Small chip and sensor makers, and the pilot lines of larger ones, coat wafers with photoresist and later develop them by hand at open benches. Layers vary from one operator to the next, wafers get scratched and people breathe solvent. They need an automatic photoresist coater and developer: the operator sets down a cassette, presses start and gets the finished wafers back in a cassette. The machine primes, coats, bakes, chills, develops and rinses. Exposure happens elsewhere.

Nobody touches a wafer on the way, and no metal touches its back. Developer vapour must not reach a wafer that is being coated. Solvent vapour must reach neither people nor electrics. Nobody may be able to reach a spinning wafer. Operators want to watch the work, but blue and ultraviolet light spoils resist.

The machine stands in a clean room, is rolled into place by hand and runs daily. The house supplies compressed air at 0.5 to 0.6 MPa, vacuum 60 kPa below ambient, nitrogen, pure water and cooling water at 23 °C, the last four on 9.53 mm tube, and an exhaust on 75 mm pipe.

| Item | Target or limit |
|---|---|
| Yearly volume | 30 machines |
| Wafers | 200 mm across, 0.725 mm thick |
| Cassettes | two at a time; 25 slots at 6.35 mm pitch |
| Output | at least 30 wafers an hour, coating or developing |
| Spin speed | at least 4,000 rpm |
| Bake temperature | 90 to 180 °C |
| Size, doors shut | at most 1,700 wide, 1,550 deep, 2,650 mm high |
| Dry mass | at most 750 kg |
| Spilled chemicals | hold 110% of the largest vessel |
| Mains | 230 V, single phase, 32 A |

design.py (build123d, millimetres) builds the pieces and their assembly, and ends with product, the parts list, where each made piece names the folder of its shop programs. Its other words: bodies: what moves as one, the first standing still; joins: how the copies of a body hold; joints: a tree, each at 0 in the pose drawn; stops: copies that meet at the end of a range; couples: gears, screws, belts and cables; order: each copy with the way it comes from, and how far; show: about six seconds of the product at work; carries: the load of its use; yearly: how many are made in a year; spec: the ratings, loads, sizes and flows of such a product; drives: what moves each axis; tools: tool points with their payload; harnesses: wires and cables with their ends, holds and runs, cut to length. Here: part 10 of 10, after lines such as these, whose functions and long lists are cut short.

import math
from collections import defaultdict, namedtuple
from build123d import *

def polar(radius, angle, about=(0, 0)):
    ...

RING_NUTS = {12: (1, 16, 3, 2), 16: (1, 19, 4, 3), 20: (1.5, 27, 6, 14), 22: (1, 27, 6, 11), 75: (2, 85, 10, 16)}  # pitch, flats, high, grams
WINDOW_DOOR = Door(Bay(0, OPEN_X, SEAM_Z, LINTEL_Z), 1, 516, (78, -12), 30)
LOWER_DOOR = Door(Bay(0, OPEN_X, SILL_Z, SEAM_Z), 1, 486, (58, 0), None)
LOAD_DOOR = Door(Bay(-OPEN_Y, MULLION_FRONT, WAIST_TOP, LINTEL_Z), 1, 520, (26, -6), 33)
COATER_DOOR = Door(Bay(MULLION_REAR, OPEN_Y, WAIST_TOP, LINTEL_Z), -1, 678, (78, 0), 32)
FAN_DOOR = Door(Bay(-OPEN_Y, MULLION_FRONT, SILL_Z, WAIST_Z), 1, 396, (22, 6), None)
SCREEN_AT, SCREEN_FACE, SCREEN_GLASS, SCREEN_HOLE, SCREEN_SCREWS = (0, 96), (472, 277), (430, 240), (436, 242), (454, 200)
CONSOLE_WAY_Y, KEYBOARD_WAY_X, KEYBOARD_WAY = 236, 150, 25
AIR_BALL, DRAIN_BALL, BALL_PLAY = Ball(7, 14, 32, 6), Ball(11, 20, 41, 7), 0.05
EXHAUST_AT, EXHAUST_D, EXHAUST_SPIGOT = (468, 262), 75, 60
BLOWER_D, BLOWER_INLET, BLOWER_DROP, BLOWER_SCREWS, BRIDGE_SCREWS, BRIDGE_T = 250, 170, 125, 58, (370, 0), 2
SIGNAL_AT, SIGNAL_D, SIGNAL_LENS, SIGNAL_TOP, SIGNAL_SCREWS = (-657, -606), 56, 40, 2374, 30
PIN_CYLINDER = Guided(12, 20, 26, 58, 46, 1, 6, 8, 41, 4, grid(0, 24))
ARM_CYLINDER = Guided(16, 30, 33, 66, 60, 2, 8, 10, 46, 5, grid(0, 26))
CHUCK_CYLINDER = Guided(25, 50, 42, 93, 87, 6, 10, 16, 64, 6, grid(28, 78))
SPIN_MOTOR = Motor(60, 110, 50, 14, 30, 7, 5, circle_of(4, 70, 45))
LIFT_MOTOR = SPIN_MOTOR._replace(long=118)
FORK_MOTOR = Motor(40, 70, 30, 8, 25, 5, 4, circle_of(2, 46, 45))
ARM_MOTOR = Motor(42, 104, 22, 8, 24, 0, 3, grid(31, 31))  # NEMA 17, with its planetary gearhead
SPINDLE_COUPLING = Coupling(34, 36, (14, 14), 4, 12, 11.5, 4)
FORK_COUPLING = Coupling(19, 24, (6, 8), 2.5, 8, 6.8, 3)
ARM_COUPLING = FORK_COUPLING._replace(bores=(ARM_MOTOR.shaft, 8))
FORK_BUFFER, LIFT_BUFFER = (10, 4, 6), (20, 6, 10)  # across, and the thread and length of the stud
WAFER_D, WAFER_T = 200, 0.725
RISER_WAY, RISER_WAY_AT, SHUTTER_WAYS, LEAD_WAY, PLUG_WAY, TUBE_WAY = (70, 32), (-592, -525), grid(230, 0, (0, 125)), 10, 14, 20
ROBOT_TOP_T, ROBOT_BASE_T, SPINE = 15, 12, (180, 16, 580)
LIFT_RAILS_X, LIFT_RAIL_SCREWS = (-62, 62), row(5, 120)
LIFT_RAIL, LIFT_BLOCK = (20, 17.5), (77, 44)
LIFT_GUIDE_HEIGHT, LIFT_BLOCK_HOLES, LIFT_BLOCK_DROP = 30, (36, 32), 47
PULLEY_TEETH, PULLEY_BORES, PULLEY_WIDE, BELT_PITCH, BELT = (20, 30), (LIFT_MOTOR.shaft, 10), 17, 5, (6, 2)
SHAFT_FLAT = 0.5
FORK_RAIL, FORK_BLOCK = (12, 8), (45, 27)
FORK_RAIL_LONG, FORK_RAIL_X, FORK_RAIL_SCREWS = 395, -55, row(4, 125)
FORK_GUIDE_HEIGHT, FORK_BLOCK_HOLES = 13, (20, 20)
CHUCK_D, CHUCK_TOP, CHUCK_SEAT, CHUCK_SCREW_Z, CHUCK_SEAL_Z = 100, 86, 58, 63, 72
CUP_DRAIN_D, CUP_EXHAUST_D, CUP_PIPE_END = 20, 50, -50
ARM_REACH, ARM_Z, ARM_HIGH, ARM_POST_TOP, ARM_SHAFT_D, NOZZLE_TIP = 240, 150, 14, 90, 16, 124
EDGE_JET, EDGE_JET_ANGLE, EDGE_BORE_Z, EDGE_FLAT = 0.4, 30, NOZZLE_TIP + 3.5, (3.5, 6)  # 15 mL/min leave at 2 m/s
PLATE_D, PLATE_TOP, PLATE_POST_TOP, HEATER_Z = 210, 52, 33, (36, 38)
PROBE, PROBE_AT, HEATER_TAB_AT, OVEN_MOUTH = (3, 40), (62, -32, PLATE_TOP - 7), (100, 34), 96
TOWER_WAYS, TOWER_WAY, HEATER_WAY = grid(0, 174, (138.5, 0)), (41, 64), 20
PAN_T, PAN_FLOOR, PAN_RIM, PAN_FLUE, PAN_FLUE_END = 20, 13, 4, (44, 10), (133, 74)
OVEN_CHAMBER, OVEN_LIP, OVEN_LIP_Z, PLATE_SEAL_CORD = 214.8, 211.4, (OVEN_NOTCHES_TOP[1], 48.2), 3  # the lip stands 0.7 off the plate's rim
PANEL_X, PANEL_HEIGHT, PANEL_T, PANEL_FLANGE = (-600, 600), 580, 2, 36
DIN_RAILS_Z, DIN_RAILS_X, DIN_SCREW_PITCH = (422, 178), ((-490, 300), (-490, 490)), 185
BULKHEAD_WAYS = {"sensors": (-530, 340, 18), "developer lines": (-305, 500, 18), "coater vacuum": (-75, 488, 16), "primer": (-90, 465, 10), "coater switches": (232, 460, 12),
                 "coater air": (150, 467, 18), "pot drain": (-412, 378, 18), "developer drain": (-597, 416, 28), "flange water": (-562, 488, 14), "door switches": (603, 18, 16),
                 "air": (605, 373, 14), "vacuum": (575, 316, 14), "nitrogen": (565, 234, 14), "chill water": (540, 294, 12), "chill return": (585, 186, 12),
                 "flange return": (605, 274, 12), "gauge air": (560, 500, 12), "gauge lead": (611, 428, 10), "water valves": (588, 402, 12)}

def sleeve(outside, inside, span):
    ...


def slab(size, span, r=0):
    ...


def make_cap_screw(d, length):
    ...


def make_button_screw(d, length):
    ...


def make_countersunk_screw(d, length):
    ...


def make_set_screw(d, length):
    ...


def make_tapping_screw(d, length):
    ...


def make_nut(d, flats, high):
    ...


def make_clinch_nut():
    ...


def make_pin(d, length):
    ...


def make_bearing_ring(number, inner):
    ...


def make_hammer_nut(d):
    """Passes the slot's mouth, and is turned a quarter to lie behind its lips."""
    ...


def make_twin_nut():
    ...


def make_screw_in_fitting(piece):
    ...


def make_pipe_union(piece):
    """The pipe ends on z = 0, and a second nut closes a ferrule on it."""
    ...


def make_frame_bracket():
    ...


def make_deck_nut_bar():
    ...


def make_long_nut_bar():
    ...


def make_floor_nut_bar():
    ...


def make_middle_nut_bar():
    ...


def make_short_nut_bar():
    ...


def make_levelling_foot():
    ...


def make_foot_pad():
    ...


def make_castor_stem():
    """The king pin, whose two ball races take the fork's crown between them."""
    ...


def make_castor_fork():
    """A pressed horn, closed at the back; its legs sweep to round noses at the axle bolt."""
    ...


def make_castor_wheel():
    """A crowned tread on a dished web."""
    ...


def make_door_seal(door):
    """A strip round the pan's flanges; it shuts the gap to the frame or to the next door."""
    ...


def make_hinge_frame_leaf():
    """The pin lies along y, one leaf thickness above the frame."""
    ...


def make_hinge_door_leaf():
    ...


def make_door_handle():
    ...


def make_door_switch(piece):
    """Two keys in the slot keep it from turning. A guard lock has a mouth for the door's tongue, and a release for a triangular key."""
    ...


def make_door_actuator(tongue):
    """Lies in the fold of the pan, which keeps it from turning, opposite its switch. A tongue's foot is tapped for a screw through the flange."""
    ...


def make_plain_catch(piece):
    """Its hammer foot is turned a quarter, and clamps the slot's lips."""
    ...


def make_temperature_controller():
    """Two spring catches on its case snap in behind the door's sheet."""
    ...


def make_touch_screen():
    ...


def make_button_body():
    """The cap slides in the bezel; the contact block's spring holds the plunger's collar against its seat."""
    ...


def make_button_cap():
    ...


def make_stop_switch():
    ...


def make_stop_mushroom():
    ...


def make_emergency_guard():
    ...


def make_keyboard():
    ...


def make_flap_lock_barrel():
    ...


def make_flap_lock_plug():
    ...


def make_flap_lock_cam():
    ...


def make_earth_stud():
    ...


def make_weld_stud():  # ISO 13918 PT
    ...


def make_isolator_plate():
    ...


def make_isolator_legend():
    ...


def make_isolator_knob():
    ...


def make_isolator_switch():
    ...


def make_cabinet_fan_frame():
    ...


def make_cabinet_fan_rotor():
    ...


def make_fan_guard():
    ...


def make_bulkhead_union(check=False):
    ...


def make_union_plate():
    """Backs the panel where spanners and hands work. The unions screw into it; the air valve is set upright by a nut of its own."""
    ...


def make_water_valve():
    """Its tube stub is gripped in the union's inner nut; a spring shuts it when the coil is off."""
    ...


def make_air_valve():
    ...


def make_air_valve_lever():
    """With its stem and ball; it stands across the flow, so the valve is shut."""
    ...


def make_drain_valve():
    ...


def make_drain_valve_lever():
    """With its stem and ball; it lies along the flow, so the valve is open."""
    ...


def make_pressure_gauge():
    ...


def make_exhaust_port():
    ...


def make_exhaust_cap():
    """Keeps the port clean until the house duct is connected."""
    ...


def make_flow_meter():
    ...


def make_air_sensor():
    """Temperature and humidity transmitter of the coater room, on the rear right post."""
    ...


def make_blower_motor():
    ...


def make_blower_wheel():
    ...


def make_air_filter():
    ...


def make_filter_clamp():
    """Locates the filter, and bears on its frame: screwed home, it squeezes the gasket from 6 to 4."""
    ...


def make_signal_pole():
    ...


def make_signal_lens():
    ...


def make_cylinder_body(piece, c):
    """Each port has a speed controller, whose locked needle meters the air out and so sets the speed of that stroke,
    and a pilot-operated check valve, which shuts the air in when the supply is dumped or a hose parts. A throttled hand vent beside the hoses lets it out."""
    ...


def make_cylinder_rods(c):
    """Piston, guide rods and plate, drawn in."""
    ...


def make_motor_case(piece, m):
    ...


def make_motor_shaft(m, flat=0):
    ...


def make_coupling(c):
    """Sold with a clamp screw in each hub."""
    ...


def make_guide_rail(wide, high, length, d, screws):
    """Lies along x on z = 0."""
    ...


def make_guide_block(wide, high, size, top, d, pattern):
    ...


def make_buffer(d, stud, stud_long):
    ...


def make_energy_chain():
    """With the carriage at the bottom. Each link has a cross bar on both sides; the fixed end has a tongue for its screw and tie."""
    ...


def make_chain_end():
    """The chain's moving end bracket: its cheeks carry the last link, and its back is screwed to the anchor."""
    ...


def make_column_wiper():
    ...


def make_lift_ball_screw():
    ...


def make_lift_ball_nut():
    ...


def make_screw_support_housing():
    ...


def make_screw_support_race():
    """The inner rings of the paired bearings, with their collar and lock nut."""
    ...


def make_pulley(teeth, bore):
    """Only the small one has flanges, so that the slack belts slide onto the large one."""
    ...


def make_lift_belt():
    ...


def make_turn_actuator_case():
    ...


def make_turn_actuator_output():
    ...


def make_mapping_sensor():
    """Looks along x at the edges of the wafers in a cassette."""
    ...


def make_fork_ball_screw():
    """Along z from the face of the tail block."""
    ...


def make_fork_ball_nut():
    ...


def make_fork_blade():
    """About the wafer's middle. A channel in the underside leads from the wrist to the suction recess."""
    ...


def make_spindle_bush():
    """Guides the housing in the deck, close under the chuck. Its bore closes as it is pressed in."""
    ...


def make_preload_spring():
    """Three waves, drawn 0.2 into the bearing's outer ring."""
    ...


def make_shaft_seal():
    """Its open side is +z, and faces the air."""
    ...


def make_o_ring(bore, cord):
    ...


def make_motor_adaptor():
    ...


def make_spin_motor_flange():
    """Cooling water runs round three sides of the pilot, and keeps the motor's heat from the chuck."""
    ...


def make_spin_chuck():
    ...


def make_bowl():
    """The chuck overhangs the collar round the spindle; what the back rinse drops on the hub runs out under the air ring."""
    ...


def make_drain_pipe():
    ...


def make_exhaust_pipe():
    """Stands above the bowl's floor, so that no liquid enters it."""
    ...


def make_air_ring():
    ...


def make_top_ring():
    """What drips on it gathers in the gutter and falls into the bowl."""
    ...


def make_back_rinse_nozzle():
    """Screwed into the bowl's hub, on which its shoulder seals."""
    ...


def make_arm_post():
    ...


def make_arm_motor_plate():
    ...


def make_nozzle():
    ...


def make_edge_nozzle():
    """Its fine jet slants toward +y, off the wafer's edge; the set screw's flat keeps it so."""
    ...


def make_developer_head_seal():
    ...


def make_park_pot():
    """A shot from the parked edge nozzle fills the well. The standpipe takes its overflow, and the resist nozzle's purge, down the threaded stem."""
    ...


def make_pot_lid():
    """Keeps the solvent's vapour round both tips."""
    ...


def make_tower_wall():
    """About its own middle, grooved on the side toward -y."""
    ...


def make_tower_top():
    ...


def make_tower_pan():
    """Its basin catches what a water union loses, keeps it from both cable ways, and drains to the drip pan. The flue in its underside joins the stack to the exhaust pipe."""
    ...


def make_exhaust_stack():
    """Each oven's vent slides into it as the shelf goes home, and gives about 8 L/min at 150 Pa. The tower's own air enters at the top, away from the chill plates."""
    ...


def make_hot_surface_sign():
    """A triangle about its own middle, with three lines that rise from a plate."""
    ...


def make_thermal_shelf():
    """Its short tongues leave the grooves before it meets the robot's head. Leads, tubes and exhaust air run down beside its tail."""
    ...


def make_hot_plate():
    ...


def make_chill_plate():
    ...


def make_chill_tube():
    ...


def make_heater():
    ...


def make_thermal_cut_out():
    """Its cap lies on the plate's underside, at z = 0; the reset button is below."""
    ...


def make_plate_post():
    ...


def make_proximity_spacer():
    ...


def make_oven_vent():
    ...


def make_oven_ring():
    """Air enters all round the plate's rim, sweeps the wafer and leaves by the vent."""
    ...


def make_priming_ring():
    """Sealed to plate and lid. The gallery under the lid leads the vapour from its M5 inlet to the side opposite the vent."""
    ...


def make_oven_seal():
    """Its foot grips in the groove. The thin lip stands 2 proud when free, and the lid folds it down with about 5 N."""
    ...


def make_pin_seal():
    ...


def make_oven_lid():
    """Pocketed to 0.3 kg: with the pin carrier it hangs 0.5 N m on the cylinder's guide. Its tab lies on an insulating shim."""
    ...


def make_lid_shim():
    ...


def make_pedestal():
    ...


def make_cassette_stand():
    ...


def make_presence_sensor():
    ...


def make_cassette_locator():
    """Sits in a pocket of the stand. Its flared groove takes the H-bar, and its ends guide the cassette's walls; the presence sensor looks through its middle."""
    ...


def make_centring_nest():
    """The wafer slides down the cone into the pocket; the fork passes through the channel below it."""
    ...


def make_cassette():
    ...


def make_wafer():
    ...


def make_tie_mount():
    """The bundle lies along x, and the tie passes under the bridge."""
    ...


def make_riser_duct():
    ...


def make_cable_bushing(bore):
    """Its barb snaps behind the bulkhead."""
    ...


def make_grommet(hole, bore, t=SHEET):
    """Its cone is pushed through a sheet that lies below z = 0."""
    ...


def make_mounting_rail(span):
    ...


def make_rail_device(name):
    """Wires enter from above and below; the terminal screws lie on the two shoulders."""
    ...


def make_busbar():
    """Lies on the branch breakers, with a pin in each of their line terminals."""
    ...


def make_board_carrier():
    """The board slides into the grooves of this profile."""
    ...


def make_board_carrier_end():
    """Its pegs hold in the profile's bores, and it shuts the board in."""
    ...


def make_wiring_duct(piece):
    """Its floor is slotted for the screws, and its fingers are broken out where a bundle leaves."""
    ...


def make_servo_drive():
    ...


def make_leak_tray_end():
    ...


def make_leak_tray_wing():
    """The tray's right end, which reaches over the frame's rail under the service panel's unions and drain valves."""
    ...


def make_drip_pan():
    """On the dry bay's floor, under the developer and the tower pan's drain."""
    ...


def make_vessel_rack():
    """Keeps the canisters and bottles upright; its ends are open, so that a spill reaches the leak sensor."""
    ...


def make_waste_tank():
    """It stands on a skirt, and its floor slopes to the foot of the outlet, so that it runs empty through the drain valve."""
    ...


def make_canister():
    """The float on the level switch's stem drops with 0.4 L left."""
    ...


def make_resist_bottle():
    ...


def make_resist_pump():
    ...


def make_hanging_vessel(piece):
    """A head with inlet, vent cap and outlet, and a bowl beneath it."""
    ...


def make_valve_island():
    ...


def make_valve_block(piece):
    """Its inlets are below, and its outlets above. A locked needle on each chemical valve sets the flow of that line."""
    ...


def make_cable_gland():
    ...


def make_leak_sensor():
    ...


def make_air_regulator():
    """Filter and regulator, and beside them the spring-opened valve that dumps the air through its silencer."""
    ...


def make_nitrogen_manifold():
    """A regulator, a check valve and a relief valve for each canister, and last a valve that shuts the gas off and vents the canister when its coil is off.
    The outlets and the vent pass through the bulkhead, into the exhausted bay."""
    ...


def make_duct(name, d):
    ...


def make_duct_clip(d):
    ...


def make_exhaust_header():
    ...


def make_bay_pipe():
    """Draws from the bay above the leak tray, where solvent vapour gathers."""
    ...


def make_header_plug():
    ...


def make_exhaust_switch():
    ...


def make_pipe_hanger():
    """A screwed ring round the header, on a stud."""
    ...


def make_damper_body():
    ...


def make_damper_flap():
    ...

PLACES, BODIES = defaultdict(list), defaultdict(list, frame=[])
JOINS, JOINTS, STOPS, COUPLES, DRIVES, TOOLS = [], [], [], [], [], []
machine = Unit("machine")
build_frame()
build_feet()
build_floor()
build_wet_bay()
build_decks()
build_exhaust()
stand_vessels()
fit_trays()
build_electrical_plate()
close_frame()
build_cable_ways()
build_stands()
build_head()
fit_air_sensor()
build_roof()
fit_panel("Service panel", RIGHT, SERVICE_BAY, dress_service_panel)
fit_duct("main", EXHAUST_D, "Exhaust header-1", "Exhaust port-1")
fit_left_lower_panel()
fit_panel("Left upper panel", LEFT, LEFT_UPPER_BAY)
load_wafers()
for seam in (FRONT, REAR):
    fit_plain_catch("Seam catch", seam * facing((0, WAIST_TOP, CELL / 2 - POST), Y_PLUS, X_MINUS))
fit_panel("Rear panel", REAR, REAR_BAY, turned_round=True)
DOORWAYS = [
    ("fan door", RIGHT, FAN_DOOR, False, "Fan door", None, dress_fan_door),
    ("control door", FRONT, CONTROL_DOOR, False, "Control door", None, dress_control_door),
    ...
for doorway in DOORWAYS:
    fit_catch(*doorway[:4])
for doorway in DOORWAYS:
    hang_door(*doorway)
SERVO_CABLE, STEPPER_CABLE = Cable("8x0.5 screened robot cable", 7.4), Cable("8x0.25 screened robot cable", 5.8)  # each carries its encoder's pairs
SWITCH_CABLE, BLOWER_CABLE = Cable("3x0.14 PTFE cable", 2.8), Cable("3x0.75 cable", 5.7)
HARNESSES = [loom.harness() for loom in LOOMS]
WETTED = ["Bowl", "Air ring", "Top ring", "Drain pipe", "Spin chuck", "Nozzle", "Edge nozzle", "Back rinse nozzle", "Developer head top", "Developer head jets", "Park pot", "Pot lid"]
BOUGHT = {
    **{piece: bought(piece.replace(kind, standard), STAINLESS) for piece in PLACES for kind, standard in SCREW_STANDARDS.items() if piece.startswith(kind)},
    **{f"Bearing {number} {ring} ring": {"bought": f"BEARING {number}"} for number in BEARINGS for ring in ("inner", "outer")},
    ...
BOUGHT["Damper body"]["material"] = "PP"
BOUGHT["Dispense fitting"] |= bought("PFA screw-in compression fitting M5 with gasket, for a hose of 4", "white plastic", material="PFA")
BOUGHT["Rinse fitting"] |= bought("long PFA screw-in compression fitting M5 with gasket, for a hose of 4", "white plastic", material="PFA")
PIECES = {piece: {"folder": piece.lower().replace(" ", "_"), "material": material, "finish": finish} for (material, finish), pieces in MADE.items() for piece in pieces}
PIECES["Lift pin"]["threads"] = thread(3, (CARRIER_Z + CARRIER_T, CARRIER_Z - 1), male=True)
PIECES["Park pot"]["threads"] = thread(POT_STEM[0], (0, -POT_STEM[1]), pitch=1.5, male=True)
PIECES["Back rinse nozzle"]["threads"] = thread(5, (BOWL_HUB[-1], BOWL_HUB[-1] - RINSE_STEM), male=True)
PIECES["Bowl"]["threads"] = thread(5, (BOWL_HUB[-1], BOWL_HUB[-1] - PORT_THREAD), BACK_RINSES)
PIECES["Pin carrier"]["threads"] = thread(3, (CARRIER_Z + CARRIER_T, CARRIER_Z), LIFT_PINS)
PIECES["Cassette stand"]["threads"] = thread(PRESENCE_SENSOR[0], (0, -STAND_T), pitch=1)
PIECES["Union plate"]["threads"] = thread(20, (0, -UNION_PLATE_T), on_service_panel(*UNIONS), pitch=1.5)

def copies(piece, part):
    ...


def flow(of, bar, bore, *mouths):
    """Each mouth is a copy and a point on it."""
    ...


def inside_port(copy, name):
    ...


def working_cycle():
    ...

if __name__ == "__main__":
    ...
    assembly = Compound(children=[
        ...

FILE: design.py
        *copies("Spindle bush", make_spindle_bush()),  # Spindle bush
        *copies("Motor adaptor", make_motor_adaptor()),  # Motor adaptor
        *copies("Spin motor flange", make_spin_motor_flange()),  # Spin motor flange
        *copies("Arm post", make_arm_post()),  # Arm post
        *copies("Arm motor plate", make_arm_motor_plate()),  # Arm motor plate
        *copies("Tower wall", make_tower_wall()),  # Tower wall
        *copies("Tower top", make_tower_top()),  # Tower top
        *copies("Tower pan", make_tower_pan()),  # Tower pan
        *copies("Exhaust stack", make_exhaust_stack()),  # Exhaust stack
        *copies("Thermal shelf", make_thermal_shelf()),  # Thermal shelf
        *copies("Cassette stand", make_cassette_stand()),  # Cassette stand
        *copies("Pedestal", make_pedestal()),  # Pedestal
        *copies("Hot plate", make_hot_plate()),  # Hot plate
        *copies("Chill plate", make_chill_plate()),  # Chill plate
        *copies("Oven ring", make_oven_ring()),  # Oven ring
        *copies("Priming ring", make_priming_ring()),  # Priming ring
        *copies("Oven lid", make_oven_lid()),  # Oven lid
        *copies("Lid shim", make_lid_shim()),  # Lid shim
        *copies("Oven vent", make_oven_vent()),  # Oven vent
        *copies("Chill tube", make_chill_tube()),  # Chill tube
        *copies("Fork blade", make_fork_blade()),  # Fork blade
        *copies("Spin chuck", make_spin_chuck()),  # Spin chuck
        *copies("Plate post", make_plate_post()),  # Plate post
        *copies("Bowl", make_bowl()),  # Bowl
        *copies("Air ring", make_air_ring()),  # Air ring
        *copies("Top ring", make_top_ring()),  # Top ring
        *copies("Drain pipe", make_drain_pipe()),  # Drain pipe
        *copies("Exhaust pipe", make_exhaust_pipe()),  # Exhaust pipe
        *copies("Park pot", make_park_pot()),  # Park pot
        *copies("Pot lid", make_pot_lid()),  # Pot lid
        *copies("Exhaust header", make_exhaust_header()),  # Exhaust header
        *copies("Bay pipe", make_bay_pipe()),  # Bay pipe
        *copies("Header plug", make_header_plug()),  # Header plug
        *copies("Nozzle", make_nozzle()),  # Nozzle
        *copies("Edge nozzle", make_edge_nozzle()),  # Edge nozzle
        *copies("Back rinse nozzle", make_back_rinse_nozzle()),  # Back rinse nozzle
        *copies("Cassette locator", make_cassette_locator()),  # Cassette locator
        *copies("Centring nest", make_centring_nest()),  # Centring nest
        *copies("Bearing 626 inner ring", make_bearing_ring("626", inner=True)),  # Bearing 626 inner ring
        *copies("Bearing 626 outer ring", make_bearing_ring("626", inner=False)),  # Bearing 626 outer ring
        *copies("Bearing 608 inner ring", make_bearing_ring("608", inner=True)),  # Bearing 608 inner ring
        *copies("Bearing 608 outer ring", make_bearing_ring("608", inner=False)),  # Bearing 608 outer ring
        *copies("Bearing 6000 inner ring", make_bearing_ring("6000", inner=True)),  # Bearing 6000 inner ring
        *copies("Bearing 6000 outer ring", make_bearing_ring("6000", inner=False)),  # Bearing 6000 outer ring
        *copies("Bearing 6003 inner ring", make_bearing_ring("6003", inner=True)),  # Bearing 6003 inner ring
        *copies("Bearing 6003 outer ring", make_bearing_ring("6003", inner=False)),  # Bearing 6003 outer ring
        *copies("Hammer nut M5", make_hammer_nut(5)),  # Hammer nut M5
        *copies("Hammer nut M6", make_hammer_nut(6)),  # Hammer nut M6
        *copies("Ring nut M12", make_nut(12, *RING_NUTS[12][1:3])),  # Ring nut M12
        *copies("Ring nut M16", make_nut(16, *RING_NUTS[16][1:3])),  # Ring nut M16
        *copies("Ring nut M20", make_nut(20, *RING_NUTS[20][1:3])),  # Ring nut M20
        *copies("Ring nut M22", make_nut(22, *RING_NUTS[22][1:3])),  # Ring nut M22
        *copies("Ring nut M75", make_nut(75, *RING_NUTS[75][1:3])),  # Ring nut M75
        *copies("Clinch nut M5", make_clinch_nut()),  # Clinch nut M5
        *copies("Friction washer", sleeve(10, 5.3, (0, 1))),  # Friction washer
        *copies("Earth stud", make_earth_stud()),  # Earth stud
        *copies("Weld stud", make_weld_stud()),  # Weld stud
        *copies("Twin nut", make_twin_nut()),  # Twin nut
        *copies("Upper door seal", make_door_seal(WINDOW_DOOR)),  # Upper door seal
        *copies("Lower door seal", make_door_seal(LOWER_DOOR)),  # Lower door seal
        *copies("Load door seal", make_door_seal(LOAD_DOOR)),  # Load door seal
        *copies("Coater door seal", make_door_seal(COATER_DOOR)),  # Coater door seal
        *copies("Fan door seal", make_door_seal(FAN_DOOR)),  # Fan door seal
        *copies("Frame bracket", make_frame_bracket()),  # Frame bracket
        *copies("Deck nut bar", make_deck_nut_bar()),  # Deck nut bar
        *copies("Long nut bar", make_long_nut_bar()),  # Long nut bar
        *copies("Floor nut bar", make_floor_nut_bar()),  # Floor nut bar
        *copies("Middle nut bar", make_middle_nut_bar()),  # Middle nut bar
        *copies("Short nut bar", make_short_nut_bar()),  # Short nut bar
        *copies("Levelling foot", make_levelling_foot()),  # Levelling foot
        *copies("Foot pad", make_foot_pad()),  # Foot pad
        *copies("Castor stem", make_castor_stem()),  # Castor stem
        *copies("Castor fork", make_castor_fork()),  # Castor fork
        *copies("Castor wheel", make_castor_wheel()),  # Castor wheel
        *copies("Hinge frame leaf", make_hinge_frame_leaf()),  # Hinge frame leaf
        *copies("Hinge door leaf", make_hinge_door_leaf()),  # Hinge door leaf
        *copies("Door handle", make_door_handle()),  # Door handle
        *copies("Door catch", make_door_switch("Door catch")),  # Door catch
        *copies("Guard lock", make_door_switch("Guard lock")),  # Guard lock
        *copies("Door magnet", make_door_actuator(tongue=False)),  # Door magnet
        *copies("Lock tongue", make_door_actuator(tongue=True)),  # Lock tongue
        *copies("Corner catch", make_plain_catch("Corner catch")),  # Corner catch
        *copies("Seam catch", make_plain_catch("Seam catch")),  # Seam catch
        *copies("Temperature controller", make_temperature_controller()),  # Temperature controller
        *copies("Touch screen", make_touch_screen()),  # Touch screen
        *copies("Screen glass", slab(SCREEN_GLASS, (6, 7.5))),  # Screen glass
        *copies("Button body", make_button_body()),  # Button body
        *copies("White button cap", make_button_cap()),  # White button cap
        *copies("Yellow button cap", make_button_cap()),  # Yellow button cap
        *copies("Green button cap", make_button_cap()),  # Green button cap
        *copies("Stop switch", make_stop_switch()),  # Stop switch
        *copies("Stop mushroom", make_stop_mushroom()),  # Stop mushroom
        *copies("Emergency guard", make_emergency_guard()),  # Emergency guard
        *copies("Isolator plate", make_isolator_plate()),  # Isolator plate
        *copies("Isolator legend", make_isolator_legend()),  # Isolator legend
        *copies("Isolator knob", make_isolator_knob()),  # Isolator knob
        *copies("Isolator switch", make_isolator_switch()),  # Isolator switch
        *copies("Cabinet fan frame", make_cabinet_fan_frame()),  # Cabinet fan frame
        *copies("Cabinet fan rotor", make_cabinet_fan_rotor()),  # Cabinet fan rotor
        *copies("Fan guard", make_fan_guard()),  # Fan guard
        *copies("Bulkhead union", make_bulkhead_union()),  # Bulkhead union
        *copies("Check union", make_bulkhead_union(check=True)),  # Check union
        *copies("Union plate", make_union_plate()),  # Union plate
        *copies("Water valve", make_water_valve()),  # Water valve
        *copies("Spindle fitting", make_screw_in_fitting("Spindle fitting")),  # Spindle fitting
        *copies("Primer fitting", make_screw_in_fitting("Primer fitting")),  # Primer fitting
        *copies("Dispense fitting", make_screw_in_fitting("Dispense fitting")),  # Dispense fitting
        *copies("Rinse fitting", make_screw_in_fitting("Rinse fitting")),  # Rinse fitting
        *copies("Wrist fitting", make_screw_in_fitting("Wrist fitting")),  # Wrist fitting
        *copies("Cup drain union", make_pipe_union("Cup drain union")),  # Cup drain union
        *copies("Pot drain union", make_pipe_union("Pot drain union")),  # Pot drain union
        *copies("Chill tube union", make_pipe_union("Chill tube union")),  # Chill tube union
        *copies("Air valve", make_air_valve()),  # Air valve
        *copies("Air valve lever", make_air_valve_lever()),  # Air valve lever
        *copies("Drain valve", make_drain_valve()),  # Drain valve
        *copies("Drain valve lever", make_drain_valve_lever()),  # Drain valve lever
        *copies("Pressure gauge", make_pressure_gauge()),  # Pressure gauge
        *copies("Exhaust port", make_exhaust_port()),  # Exhaust port
        *copies("Exhaust cap", make_exhaust_cap()),  # Exhaust cap
        *copies("Flow meter", make_flow_meter()),  # Flow meter
        *copies("Air sensor", make_air_sensor()),  # Air sensor
        *copies("Flap lock barrel", make_flap_lock_barrel()),  # Flap lock barrel
        *copies("Flap lock plug", make_flap_lock_plug()),  # Flap lock plug
        *copies("Flap lock cam", make_flap_lock_cam()),  # Flap lock cam
        *copies("Keyboard", make_keyboard()),  # Keyboard
        *copies("Blower motor", make_blower_motor()),  # Blower motor
        *copies("Blower wheel", make_blower_wheel()),  # Blower wheel
        *copies("Air filter", make_air_filter()),  # Air filter
        *copies("Filter clamp", make_filter_clamp()),  # Filter clamp
        *copies("Signal pole", make_signal_pole()),  # Signal pole
        *copies("Red signal lens", make_signal_lens()),  # Red signal lens
        *copies("Amber signal lens", make_signal_lens()),  # Amber signal lens
        *copies("Green signal lens", make_signal_lens()),  # Green signal lens
        *copies("Pin cylinder body", make_cylinder_body("Pin cylinder body", PIN_CYLINDER)),  # Pin cylinder body
        *copies("Pin cylinder rods", make_cylinder_rods(PIN_CYLINDER)),  # Pin cylinder rods
        *copies("Arm cylinder body", make_cylinder_body("Arm cylinder body", ARM_CYLINDER)),  # Arm cylinder body
        *copies("Arm cylinder rods", make_cylinder_rods(ARM_CYLINDER)),  # Arm cylinder rods
        *copies("Shutter cylinder body", make_cylinder_body("Shutter cylinder body", ARM_CYLINDER)),  # Shutter cylinder body
        *copies("Shutter cylinder rods", make_cylinder_rods(ARM_CYLINDER)),  # Shutter cylinder rods
        *copies("Chuck cylinder body", make_cylinder_body("Chuck cylinder body", CHUCK_CYLINDER)),  # Chuck cylinder body
        *copies("Chuck cylinder rods", make_cylinder_rods(CHUCK_CYLINDER)),  # Chuck cylinder rods
        *copies("Spin motor case", make_motor_case("Spin motor case", SPIN_MOTOR)),  # Spin motor case
        *copies("Spin motor shaft", make_motor_shaft(SPIN_MOTOR)),  # Spin motor shaft
        *copies("Lift motor case", make_motor_case("Lift motor case", LIFT_MOTOR)),  # Lift motor case
        *copies("Lift motor shaft", make_motor_shaft(LIFT_MOTOR, SHAFT_FLAT)),  # Lift motor shaft
        *copies("Fork motor case", make_motor_case("Fork motor case", FORK_MOTOR)),  # Fork motor case
        *copies("Fork motor shaft", make_motor_shaft(FORK_MOTOR)),  # Fork motor shaft
        *copies("Arm motor case", make_motor_case("Arm motor case", ARM_MOTOR)),  # Arm motor case
        *copies("Arm motor shaft", make_motor_shaft(ARM_MOTOR)),  # Arm motor shaft
        *copies("Turn actuator case", make_turn_actuator_case()),  # Turn actuator case
        *copies("Turn actuator output", make_turn_actuator_output()),  # Turn actuator output
        *copies("Lift rail", make_guide_rail(*LIFT_RAIL, SPINE[2], 5, LIFT_RAIL_SCREWS)),  # Lift rail
        *copies("Lift guide block", make_guide_block(*LIFT_RAIL, LIFT_BLOCK, LIFT_GUIDE_HEIGHT, 5, LIFT_BLOCK_HOLES)),  # Lift guide block
        *copies("Fork rail", make_guide_rail(*FORK_RAIL, FORK_RAIL_LONG, 3, FORK_RAIL_SCREWS)),  # Fork rail
        *copies("Fork guide block", make_guide_block(*FORK_RAIL, FORK_BLOCK, FORK_GUIDE_HEIGHT, 3, FORK_BLOCK_HOLES)),  # Fork guide block
        *copies("Lift ball screw", make_lift_ball_screw()),  # Lift ball screw
        *copies("Lift ball nut", make_lift_ball_nut()),  # Lift ball nut
        *copies("Fork ball screw", make_fork_ball_screw()),  # Fork ball screw
        *copies("Fork ball nut", make_fork_ball_nut()),  # Fork ball nut
        *copies("Screw support housing", make_screw_support_housing()),  # Screw support housing
        *copies("Screw support race", make_screw_support_race()),  # Screw support race
        *copies("Motor pulley", make_pulley(PULLEY_TEETH[0], PULLEY_BORES[0])),  # Motor pulley
        *copies("Screw pulley", make_pulley(PULLEY_TEETH[1], PULLEY_BORES[1])),  # Screw pulley
        *copies("Lift belt", make_lift_belt()),  # Lift belt

        *copies("Buffer", make_buffer(*FORK_BUFFER)),  # Buffer
        *copies("Lift buffer", make_buffer(*LIFT_BUFFER)),  # Lift buffer
        *copies("Spindle coupling", make_coupling(SPINDLE_COUPLING)),  # Spindle coupling
        *copies("Fork coupling", make_coupling(FORK_COUPLING)),  # Fork coupling
        *copies("Arm coupling", make_coupling(ARM_COUPLING)),  # Arm coupling
        *copies("Spindle lock nut", sleeve(28, 17, (0, 5))),  # Spindle lock nut
        *copies("Shaft seal", make_shaft_seal()),  # Shaft seal
        *copies("Preload spring", make_preload_spring()),  # Preload spring
        *copies("Chuck O ring", make_o_ring(7.5, 1.5)),  # Chuck O ring
        *copies("Arm bush", sleeve(18, ARM_SHAFT_D + 0.06, (0, 15))),  # Arm bush
        *copies("Heater", make_heater()),  # Heater
        *copies("Thermal cut-out", make_thermal_cut_out()),  # Thermal cut-out
        *copies("Plate seal", make_o_ring((PLATE_D + OVEN_CHAMBER) / 2 - PLATE_SEAL_CORD, PLATE_SEAL_CORD)),  # Plate seal
        *copies("Proximity spacer", make_proximity_spacer()),  # Proximity spacer
        *copies("Cassette", make_cassette()),  # Cassette
        *copies("Wafer", make_wafer()),  # Wafer
        *copies("Upper mounting rail", make_mounting_rail(DIN_RAILS_X[0])),  # Upper mounting rail
        *copies("Lower mounting rail", make_mounting_rail(DIN_RAILS_X[1])),  # Lower mounting rail
        *copies("Board carrier", make_board_carrier()),  # Board carrier
        *copies("Board carrier end", make_board_carrier_end()),  # Board carrier end
        *copies("Riser duct", make_riser_duct()),  # Riser duct
        *copies("Energy chain", make_energy_chain()),  # Energy chain
        *copies("Chain end", make_chain_end()),  # Chain end
        *copies("Column wiper", make_column_wiper()),  # Column wiper
        *copies("Developer head seal", make_developer_head_seal()),  # Developer head seal
        *copies("Oven seal", make_oven_seal()),  # Oven seal
        *copies("Pin seal", make_pin_seal()),  # Pin seal
        *copies("Hot surface sign", make_hot_surface_sign()),  # Hot surface sign
        *copies("Heater grommet", sleeve(HEATER_WAY + 1.4, 13, (PAN_T / 2, PAN_T))),  # Heater grommet
        *copies("Tie mount", make_tie_mount()),  # Tie mount
        *copies("Blower grommet", make_grommet(LEAD_WAY, BLOWER_CABLE.d)),  # Blower grommet
        *copies("Bridge grommet", make_grommet(LEAD_WAY, BLOWER_CABLE.d, BRIDGE_T)),  # Bridge grommet
        *copies("Keyboard grommet", make_grommet(KEYBOARD_WAY, TUBE_WAY)),  # Keyboard grommet
        *copies("Bulkhead grommet", make_grommet(BULKHEAD_WAYS["sensors"][2], 13, PANEL_T)),  # Bulkhead grommet
        *copies("Servo cable bushing", make_cable_bushing(SERVO_CABLE.d)),  # Servo cable bushing
        *copies("Stepper cable bushing", make_cable_bushing(STEPPER_CABLE.d)),  # Stepper cable bushing
        *copies("Exhaust switch", make_exhaust_switch()),  # Exhaust switch
        *copies("Mains terminals", make_rail_device("Mains terminals")),  # Mains terminals
        *copies("Load terminals", make_rail_device("Load terminals")),  # Load terminals
        *copies("Motor contactor", make_rail_device("Motor contactor")),  # Motor contactor
        *copies("Fork supply", make_rail_device("Fork supply")),  # Fork supply
        *copies("Upper duct", make_wiring_duct("Upper duct")),  # Upper duct
        *copies("Middle duct", make_wiring_duct("Middle duct")),  # Middle duct
        *copies("Lower duct", make_wiring_duct("Lower duct")),  # Lower duct
        *copies("Servo drive", make_servo_drive()),  # Servo drive
        *copies("Main breaker", make_rail_device("Main breaker")),  # Main breaker
        *copies("Branch breaker", make_rail_device("Branch breaker")),  # Branch breaker
        *copies("Busbar", make_busbar()),  # Busbar
        *copies("Contactor", make_rail_device("Contactor")),  # Contactor
        *copies("Safety relay", make_rail_device("Safety relay")),  # Safety relay
        *copies("Power supply", make_rail_device("Power supply")),  # Power supply
        *copies("Heater relay", make_rail_device("Heater relay")),  # Heater relay
        *copies("Logic controller", make_rail_device("Logic controller")),  # Logic controller
        *copies("Motor driver", make_rail_device("Motor driver")),  # Motor driver
        *copies("Fork driver", make_rail_device("Fork driver")),  # Fork driver
        *copies("Terminal strip", make_rail_device("Terminal strip")),  # Terminal strip
        *copies("Leak tray end", make_leak_tray_end()),  # Leak tray end
        *copies("Leak tray wing", make_leak_tray_wing()),  # Leak tray wing
        *copies("Vessel rack", make_vessel_rack()),  # Vessel rack
        *copies("Waste tank", make_waste_tank()),  # Waste tank
        *copies("Canister", make_canister()),  # Canister
        *copies("Resist bottle", make_resist_bottle()),  # Resist bottle
        *copies("Resist pump", make_resist_pump()),  # Resist pump
        *copies("Resist filter", make_hanging_vessel("Resist filter")),  # Resist filter
        *copies("Buffer tank", make_hanging_vessel("Buffer tank")),  # Buffer tank
        *copies("Valve island", make_valve_island()),  # Valve island
        *copies("Air regulator", make_air_regulator()),  # Air regulator
        *copies("Nitrogen manifold", make_nitrogen_manifold()),  # Nitrogen manifold
        *copies("Chemical valves", make_valve_block("Chemical valves")),  # Chemical valves
        *copies("Vacuum valves", make_valve_block("Vacuum valves")),  # Vacuum valves
        *copies("Mains gland", make_cable_gland()),  # Mains gland
        *copies("Leak sensor", make_leak_sensor()),  # Leak sensor
        *copies("Drip pan", make_drip_pan()),  # Drip pan
        *copies("Presence sensor", make_presence_sensor()),  # Presence sensor
        *copies("Mapping sensor", make_mapping_sensor()),  # Mapping sensor
        *copies("Temperature probe", make_pin(*PROBE)),  # Temperature probe
        *copies("Damper body", make_damper_body()),  # Damper body
        *copies("Damper flap", make_damper_flap()),  # Damper flap
        *copies("Coater duct", make_duct("coater", CUP_EXHAUST_D)),  # Coater duct
        *copies("Developer duct", make_duct("developer", CUP_EXHAUST_D)),  # Developer duct
        *copies("Tower duct", make_duct("tower", CUP_EXHAUST_D)),  # Tower duct
        *copies("Main duct", make_duct("main", EXHAUST_D)),  # Main duct
        *copies("Duct clip 50", make_duct_clip(CUP_EXHAUST_D)),  # Duct clip 50
        *copies("Duct clip 75", make_duct_clip(EXHAUST_D)),  # Duct clip 75
        *copies("Pipe hanger", make_pipe_hanger()),  # Pipe hanger
        *copies("Button screw M3x6", make_button_screw(3, 6)),  # Button screw M3x6
        *copies("Button screw M3x8", make_button_screw(3, 8)),  # Button screw M3x8
        *copies("Button screw M4x12", make_button_screw(4, 12)),  # Button screw M4x12
        *copies("Button screw M4x6", make_button_screw(4, 6)),  # Button screw M4x6
        *copies("Button screw M4x8", make_button_screw(4, 8)),  # Button screw M4x8
        *copies("Button screw M5x10", make_button_screw(5, 10)),  # Button screw M5x10
        *copies("Button screw M5x12", make_button_screw(5, 12)),  # Button screw M5x12
        *copies("Button screw M8x25", make_button_screw(8, 25)),  # Button screw M8x25
        *copies("Cap screw M3x10", make_cap_screw(3, 10)),  # Cap screw M3x10
        *copies("Cap screw M3x16", make_cap_screw(3, 16)),  # Cap screw M3x16
        *copies("Cap screw M4x12", make_cap_screw(4, 12)),  # Cap screw M4x12
        *copies("Cap screw M4x20", make_cap_screw(4, 20)),  # Cap screw M4x20
        *copies("Cap screw M5x8", make_cap_screw(5, 8)),  # Cap screw M5x8
        *copies("Cap screw M5x12", make_cap_screw(5, 12)),  # Cap screw M5x12
        *copies("Cap screw M5x16", make_cap_screw(5, 16)),  # Cap screw M5x16
        *copies("Cap screw M5x20", make_cap_screw(5, 20)),  # Cap screw M5x20
        *copies("Cap screw M5x25", make_cap_screw(5, 25)),  # Cap screw M5x25
        *copies("Cap screw M5x30", make_cap_screw(5, 30)),  # Cap screw M5x30
        *copies("Cap screw M5x100", make_cap_screw(5, 100)),  # Cap screw M5x100
        *copies("Cap screw M6x100", make_cap_screw(6, 100)),  # Cap screw M6x100
        *copies("Cap screw M6x16", make_cap_screw(6, 16)),  # Cap screw M6x16
        *copies("Cap screw M6x20", make_cap_screw(6, 20)),  # Cap screw M6x20
        *copies("Cap screw M6x25", make_cap_screw(6, 25)),  # Cap screw M6x25
        *copies("Cap screw M8x25", make_cap_screw(8, 25)),  # Cap screw M8x25
        *copies("Countersunk screw M4x8", make_countersunk_screw(4, 8)),  # Countersunk screw M4x8
        *copies("Countersunk screw M4x12", make_countersunk_screw(4, 12)),  # Countersunk screw M4x12
        *copies("Countersunk screw M4x14", make_countersunk_screw(4, 14)),  # Countersunk screw M4x14
        *copies("Countersunk screw M4x16", make_countersunk_screw(4, 16)),  # Countersunk screw M4x16
        *copies("Countersunk screw M4x40", make_countersunk_screw(4, 40)),  # Countersunk screw M4x40
        *copies("Countersunk screw M4x45", make_countersunk_screw(4, 45)),  # Countersunk screw M4x45
        *copies("Countersunk screw M4x50", make_countersunk_screw(4, 50)),  # Countersunk screw M4x50
        *copies("Countersunk screw M5x12", make_countersunk_screw(5, 12)),  # Countersunk screw M5x12
        *copies("Countersunk screw M5x16", make_countersunk_screw(5, 16)),  # Countersunk screw M5x16
        *copies("Countersunk screw M6x70", make_countersunk_screw(6, 70)),  # Countersunk screw M6x70
        *copies("Dowel pin 6x16", make_pin(6, 16)),  # Dowel pin 6x16
        *copies("Nut M4", make_nut(4, 7, 3.2)),  # Nut M4
        *copies("Nut M5", make_nut(5, 8, 4.7)),  # Nut M5
        *copies("Set screw M4x5", make_set_screw(4, 5)),  # Set screw M4x5
        *copies("Set screw M4x8", make_set_screw(4, 8)),  # Set screw M4x8
        *copies("Set screw M5x5", make_set_screw(5, 5)),  # Set screw M5x5
        *copies("Tapping screw 4.2x9.5", make_tapping_screw(4.2, 9.5)),  # Tapping screw 4.2x9.5
        *copies("Thin nut M16", make_nut(16, 24, 8)),  # Thin nut M16
    ])

# Supplies, and what they feed:
# - 230 V, 32 A from the house, on 3 x 6 mm2: mains terminals, isolator, main breaker, then a comb busbar to four branch breakers.
#   - Drives, 10 A on 1.5 mm2, behind both contactors: three servo drives for two spin motors (400 W) and the lift motor (200 W, with brake),
#     and the 48 V supply of the fork driver (two of 50 W). One cable to each motor carries its encoder too.
#   - Heaters, 16 A, behind both contactors: a solid-state relay with four channels of 800 W, on 1.5 mm2 silicone wire, each through a plug and a cut-out at 230 C.
#   - Blowers, 2 A: two of 100 W, on 3 x 0.75 mm2.
#   - Power supply, 4 A, on 1.5 mm2.
#   - Earth: frame, electrical plate, both live doors, each heater's sheath and each drive on a wire of its own, and the canisters and waste tanks.
# - 24 V, 20 A from the power supply, through the seven fuses of the terminal strip.
#   - Behind the motor contactor, a four-axis driver for the turn actuator and the three arm motors; a field bus chains all drives to the logic controller.
#   - Panel computer, and six temperature controllers, each with its Pt100.
#   - The controller's outputs: valve island, chemical and vacuum valves, resist pumps, signal tower, button lamps, two cabinet fans.
#   - Its inputs: buttons, reed switches, vacuum switches, the canisters' floats, and the climate, level and presence sensors. The lift's drive latches the mapping sensor.
#   - Safety relay: both stop switches, and five door switches with six guard locks, each loop in two channels through the interlock board; the reset button,
#     the contactors' mirror contacts and the spindles' standstill. It works the three contactors, both torque-off channels, the air dump and the locks' solenoids.
#   - Interlock board: two leak sensors, waste levels, exhaust and air pressure cut the chemicals' supply, which also holds open three water valves and the nitrogen valves.
#     So a leak, or the air dump after a stop or an open door, shuts the water off and vents the canisters.
# Fluids, all from the service panel
# - Air at 6 bar: ball valve, filter regulator, dump valve, valve island with the pressure switch, and two hoses to the speed controllers and check valves on each of twelve cylinders.
#   The six in the tower are of a heat-resistant grade, and their hoses are PFA.
# - Water: a spring-closed valve behind each of the three supply unions, and a non-return poppet in both return unions.
# - Nitrogen: a regulator, a check valve, a relief valve and a venting shut-off valve for each canister; 0.15 MPa on developer and solvent, 0.02 on the primer.
# - Vacuum: four valves, to both spindles and through the robot to both forks.
# - Resist: bottle, pump, filter, buffer tank, pump, filter, suck-back valve, nozzle.
# - Solvent goes to the edge rinse and the coater's back rinse, primer vapour to the lowest oven, water to the rinse arm and the developer's back rinse.
#   The needle on its valve sets the flow of each line.
product = {
    "name": "Automatic photoresist coater and developer",
    "yearly": 30,
    "pieces": {**PIECES, **BOUGHT},
    "bodies": dict(BODIES),
    "joins": JOINS,
    "joints": JOINTS,
    "stops": STOPS,
    "couples": COUPLES,
    "drives": DRIVES,
    "tools": TOOLS,
    "order": machine.steps,
    "harnesses": HARNESSES,
    "show": working_cycle(),
    "carries": [{"on": [f"Cassette stand-{k}"], "newtons": 20} for k in (1, 2)],  # a full cassette
    "spec": {
        "size": [1500, 1370, SIGNAL_TOP],  # over handles and valves
        "grams": 650000,
        "wafer": WAFER_D,
        "rpm": 6000,
        "range_c": [70, 200],
        "volts": 230,
        "watts": 6000,
        "bar": 6,
        "hot": {f"Heater-{k + 1}": 200 for k in range(len(PLACES["Heater"]))},
        "wetted": [f"{piece}-{k + 1}" for piece in WETTED for k in range(len(PLACES[piece]))],
        "meets": ["photoresist", "PGMEA", "TMAH", "DI water"],
        "flows": [
            flow("vacuum", 0.8, 2, inside_port("Spindle housing-2", "vacuum"), ("Spin chuck-2", (0, 0, CHUCK_TOP - 2))),
            flow("water", 3, 3.5, inside_port("Chill tube-1", "water"), inside_port("Chill tube-1", "link")),
            flow("water", 3, 3.5, inside_port("Spin motor flange-2", "inner"), inside_port("Spin motor flange-2", "outer")),
            flow("photoresist", 1, 1.2, inside_port("Nozzle-2", "inlet"), ("Nozzle-2", (0, 0, NOZZLE_TIP + 2))),
            flow("PGMEA", 1.5, 0.3, inside_port("Edge nozzle-1", "inlet"), ("Edge nozzle-1", (0, *polar(2.5, EDGE_JET_ANGLE - 90, (0, EDGE_BORE_Z))))),
            flow("air", 6, 6, inside_port("Air valve-1", "inside"), ("Air valve-1", (0, 0, AIR_BALL.z + AIR_BALL.d))) | {"open": {"air valve": 90}, "shut": {"air valve": 0}},
        ],
        "mates": [
            ["Cassette-1", "wafer slots 200"],
            ["Centring nest-1", "wafer pocket 200"],
            ["Spin chuck-1", "spin chuck 100"],  # half the wafer's size, so that its back can be rinsed
            ["Hot plate-1", "wafer pocket 200"],
            ["Chill plate-1", "wafer pocket 200"],
            ["Arm motor plate-1", "NEMA 17 mount"],
        ],
    },
}
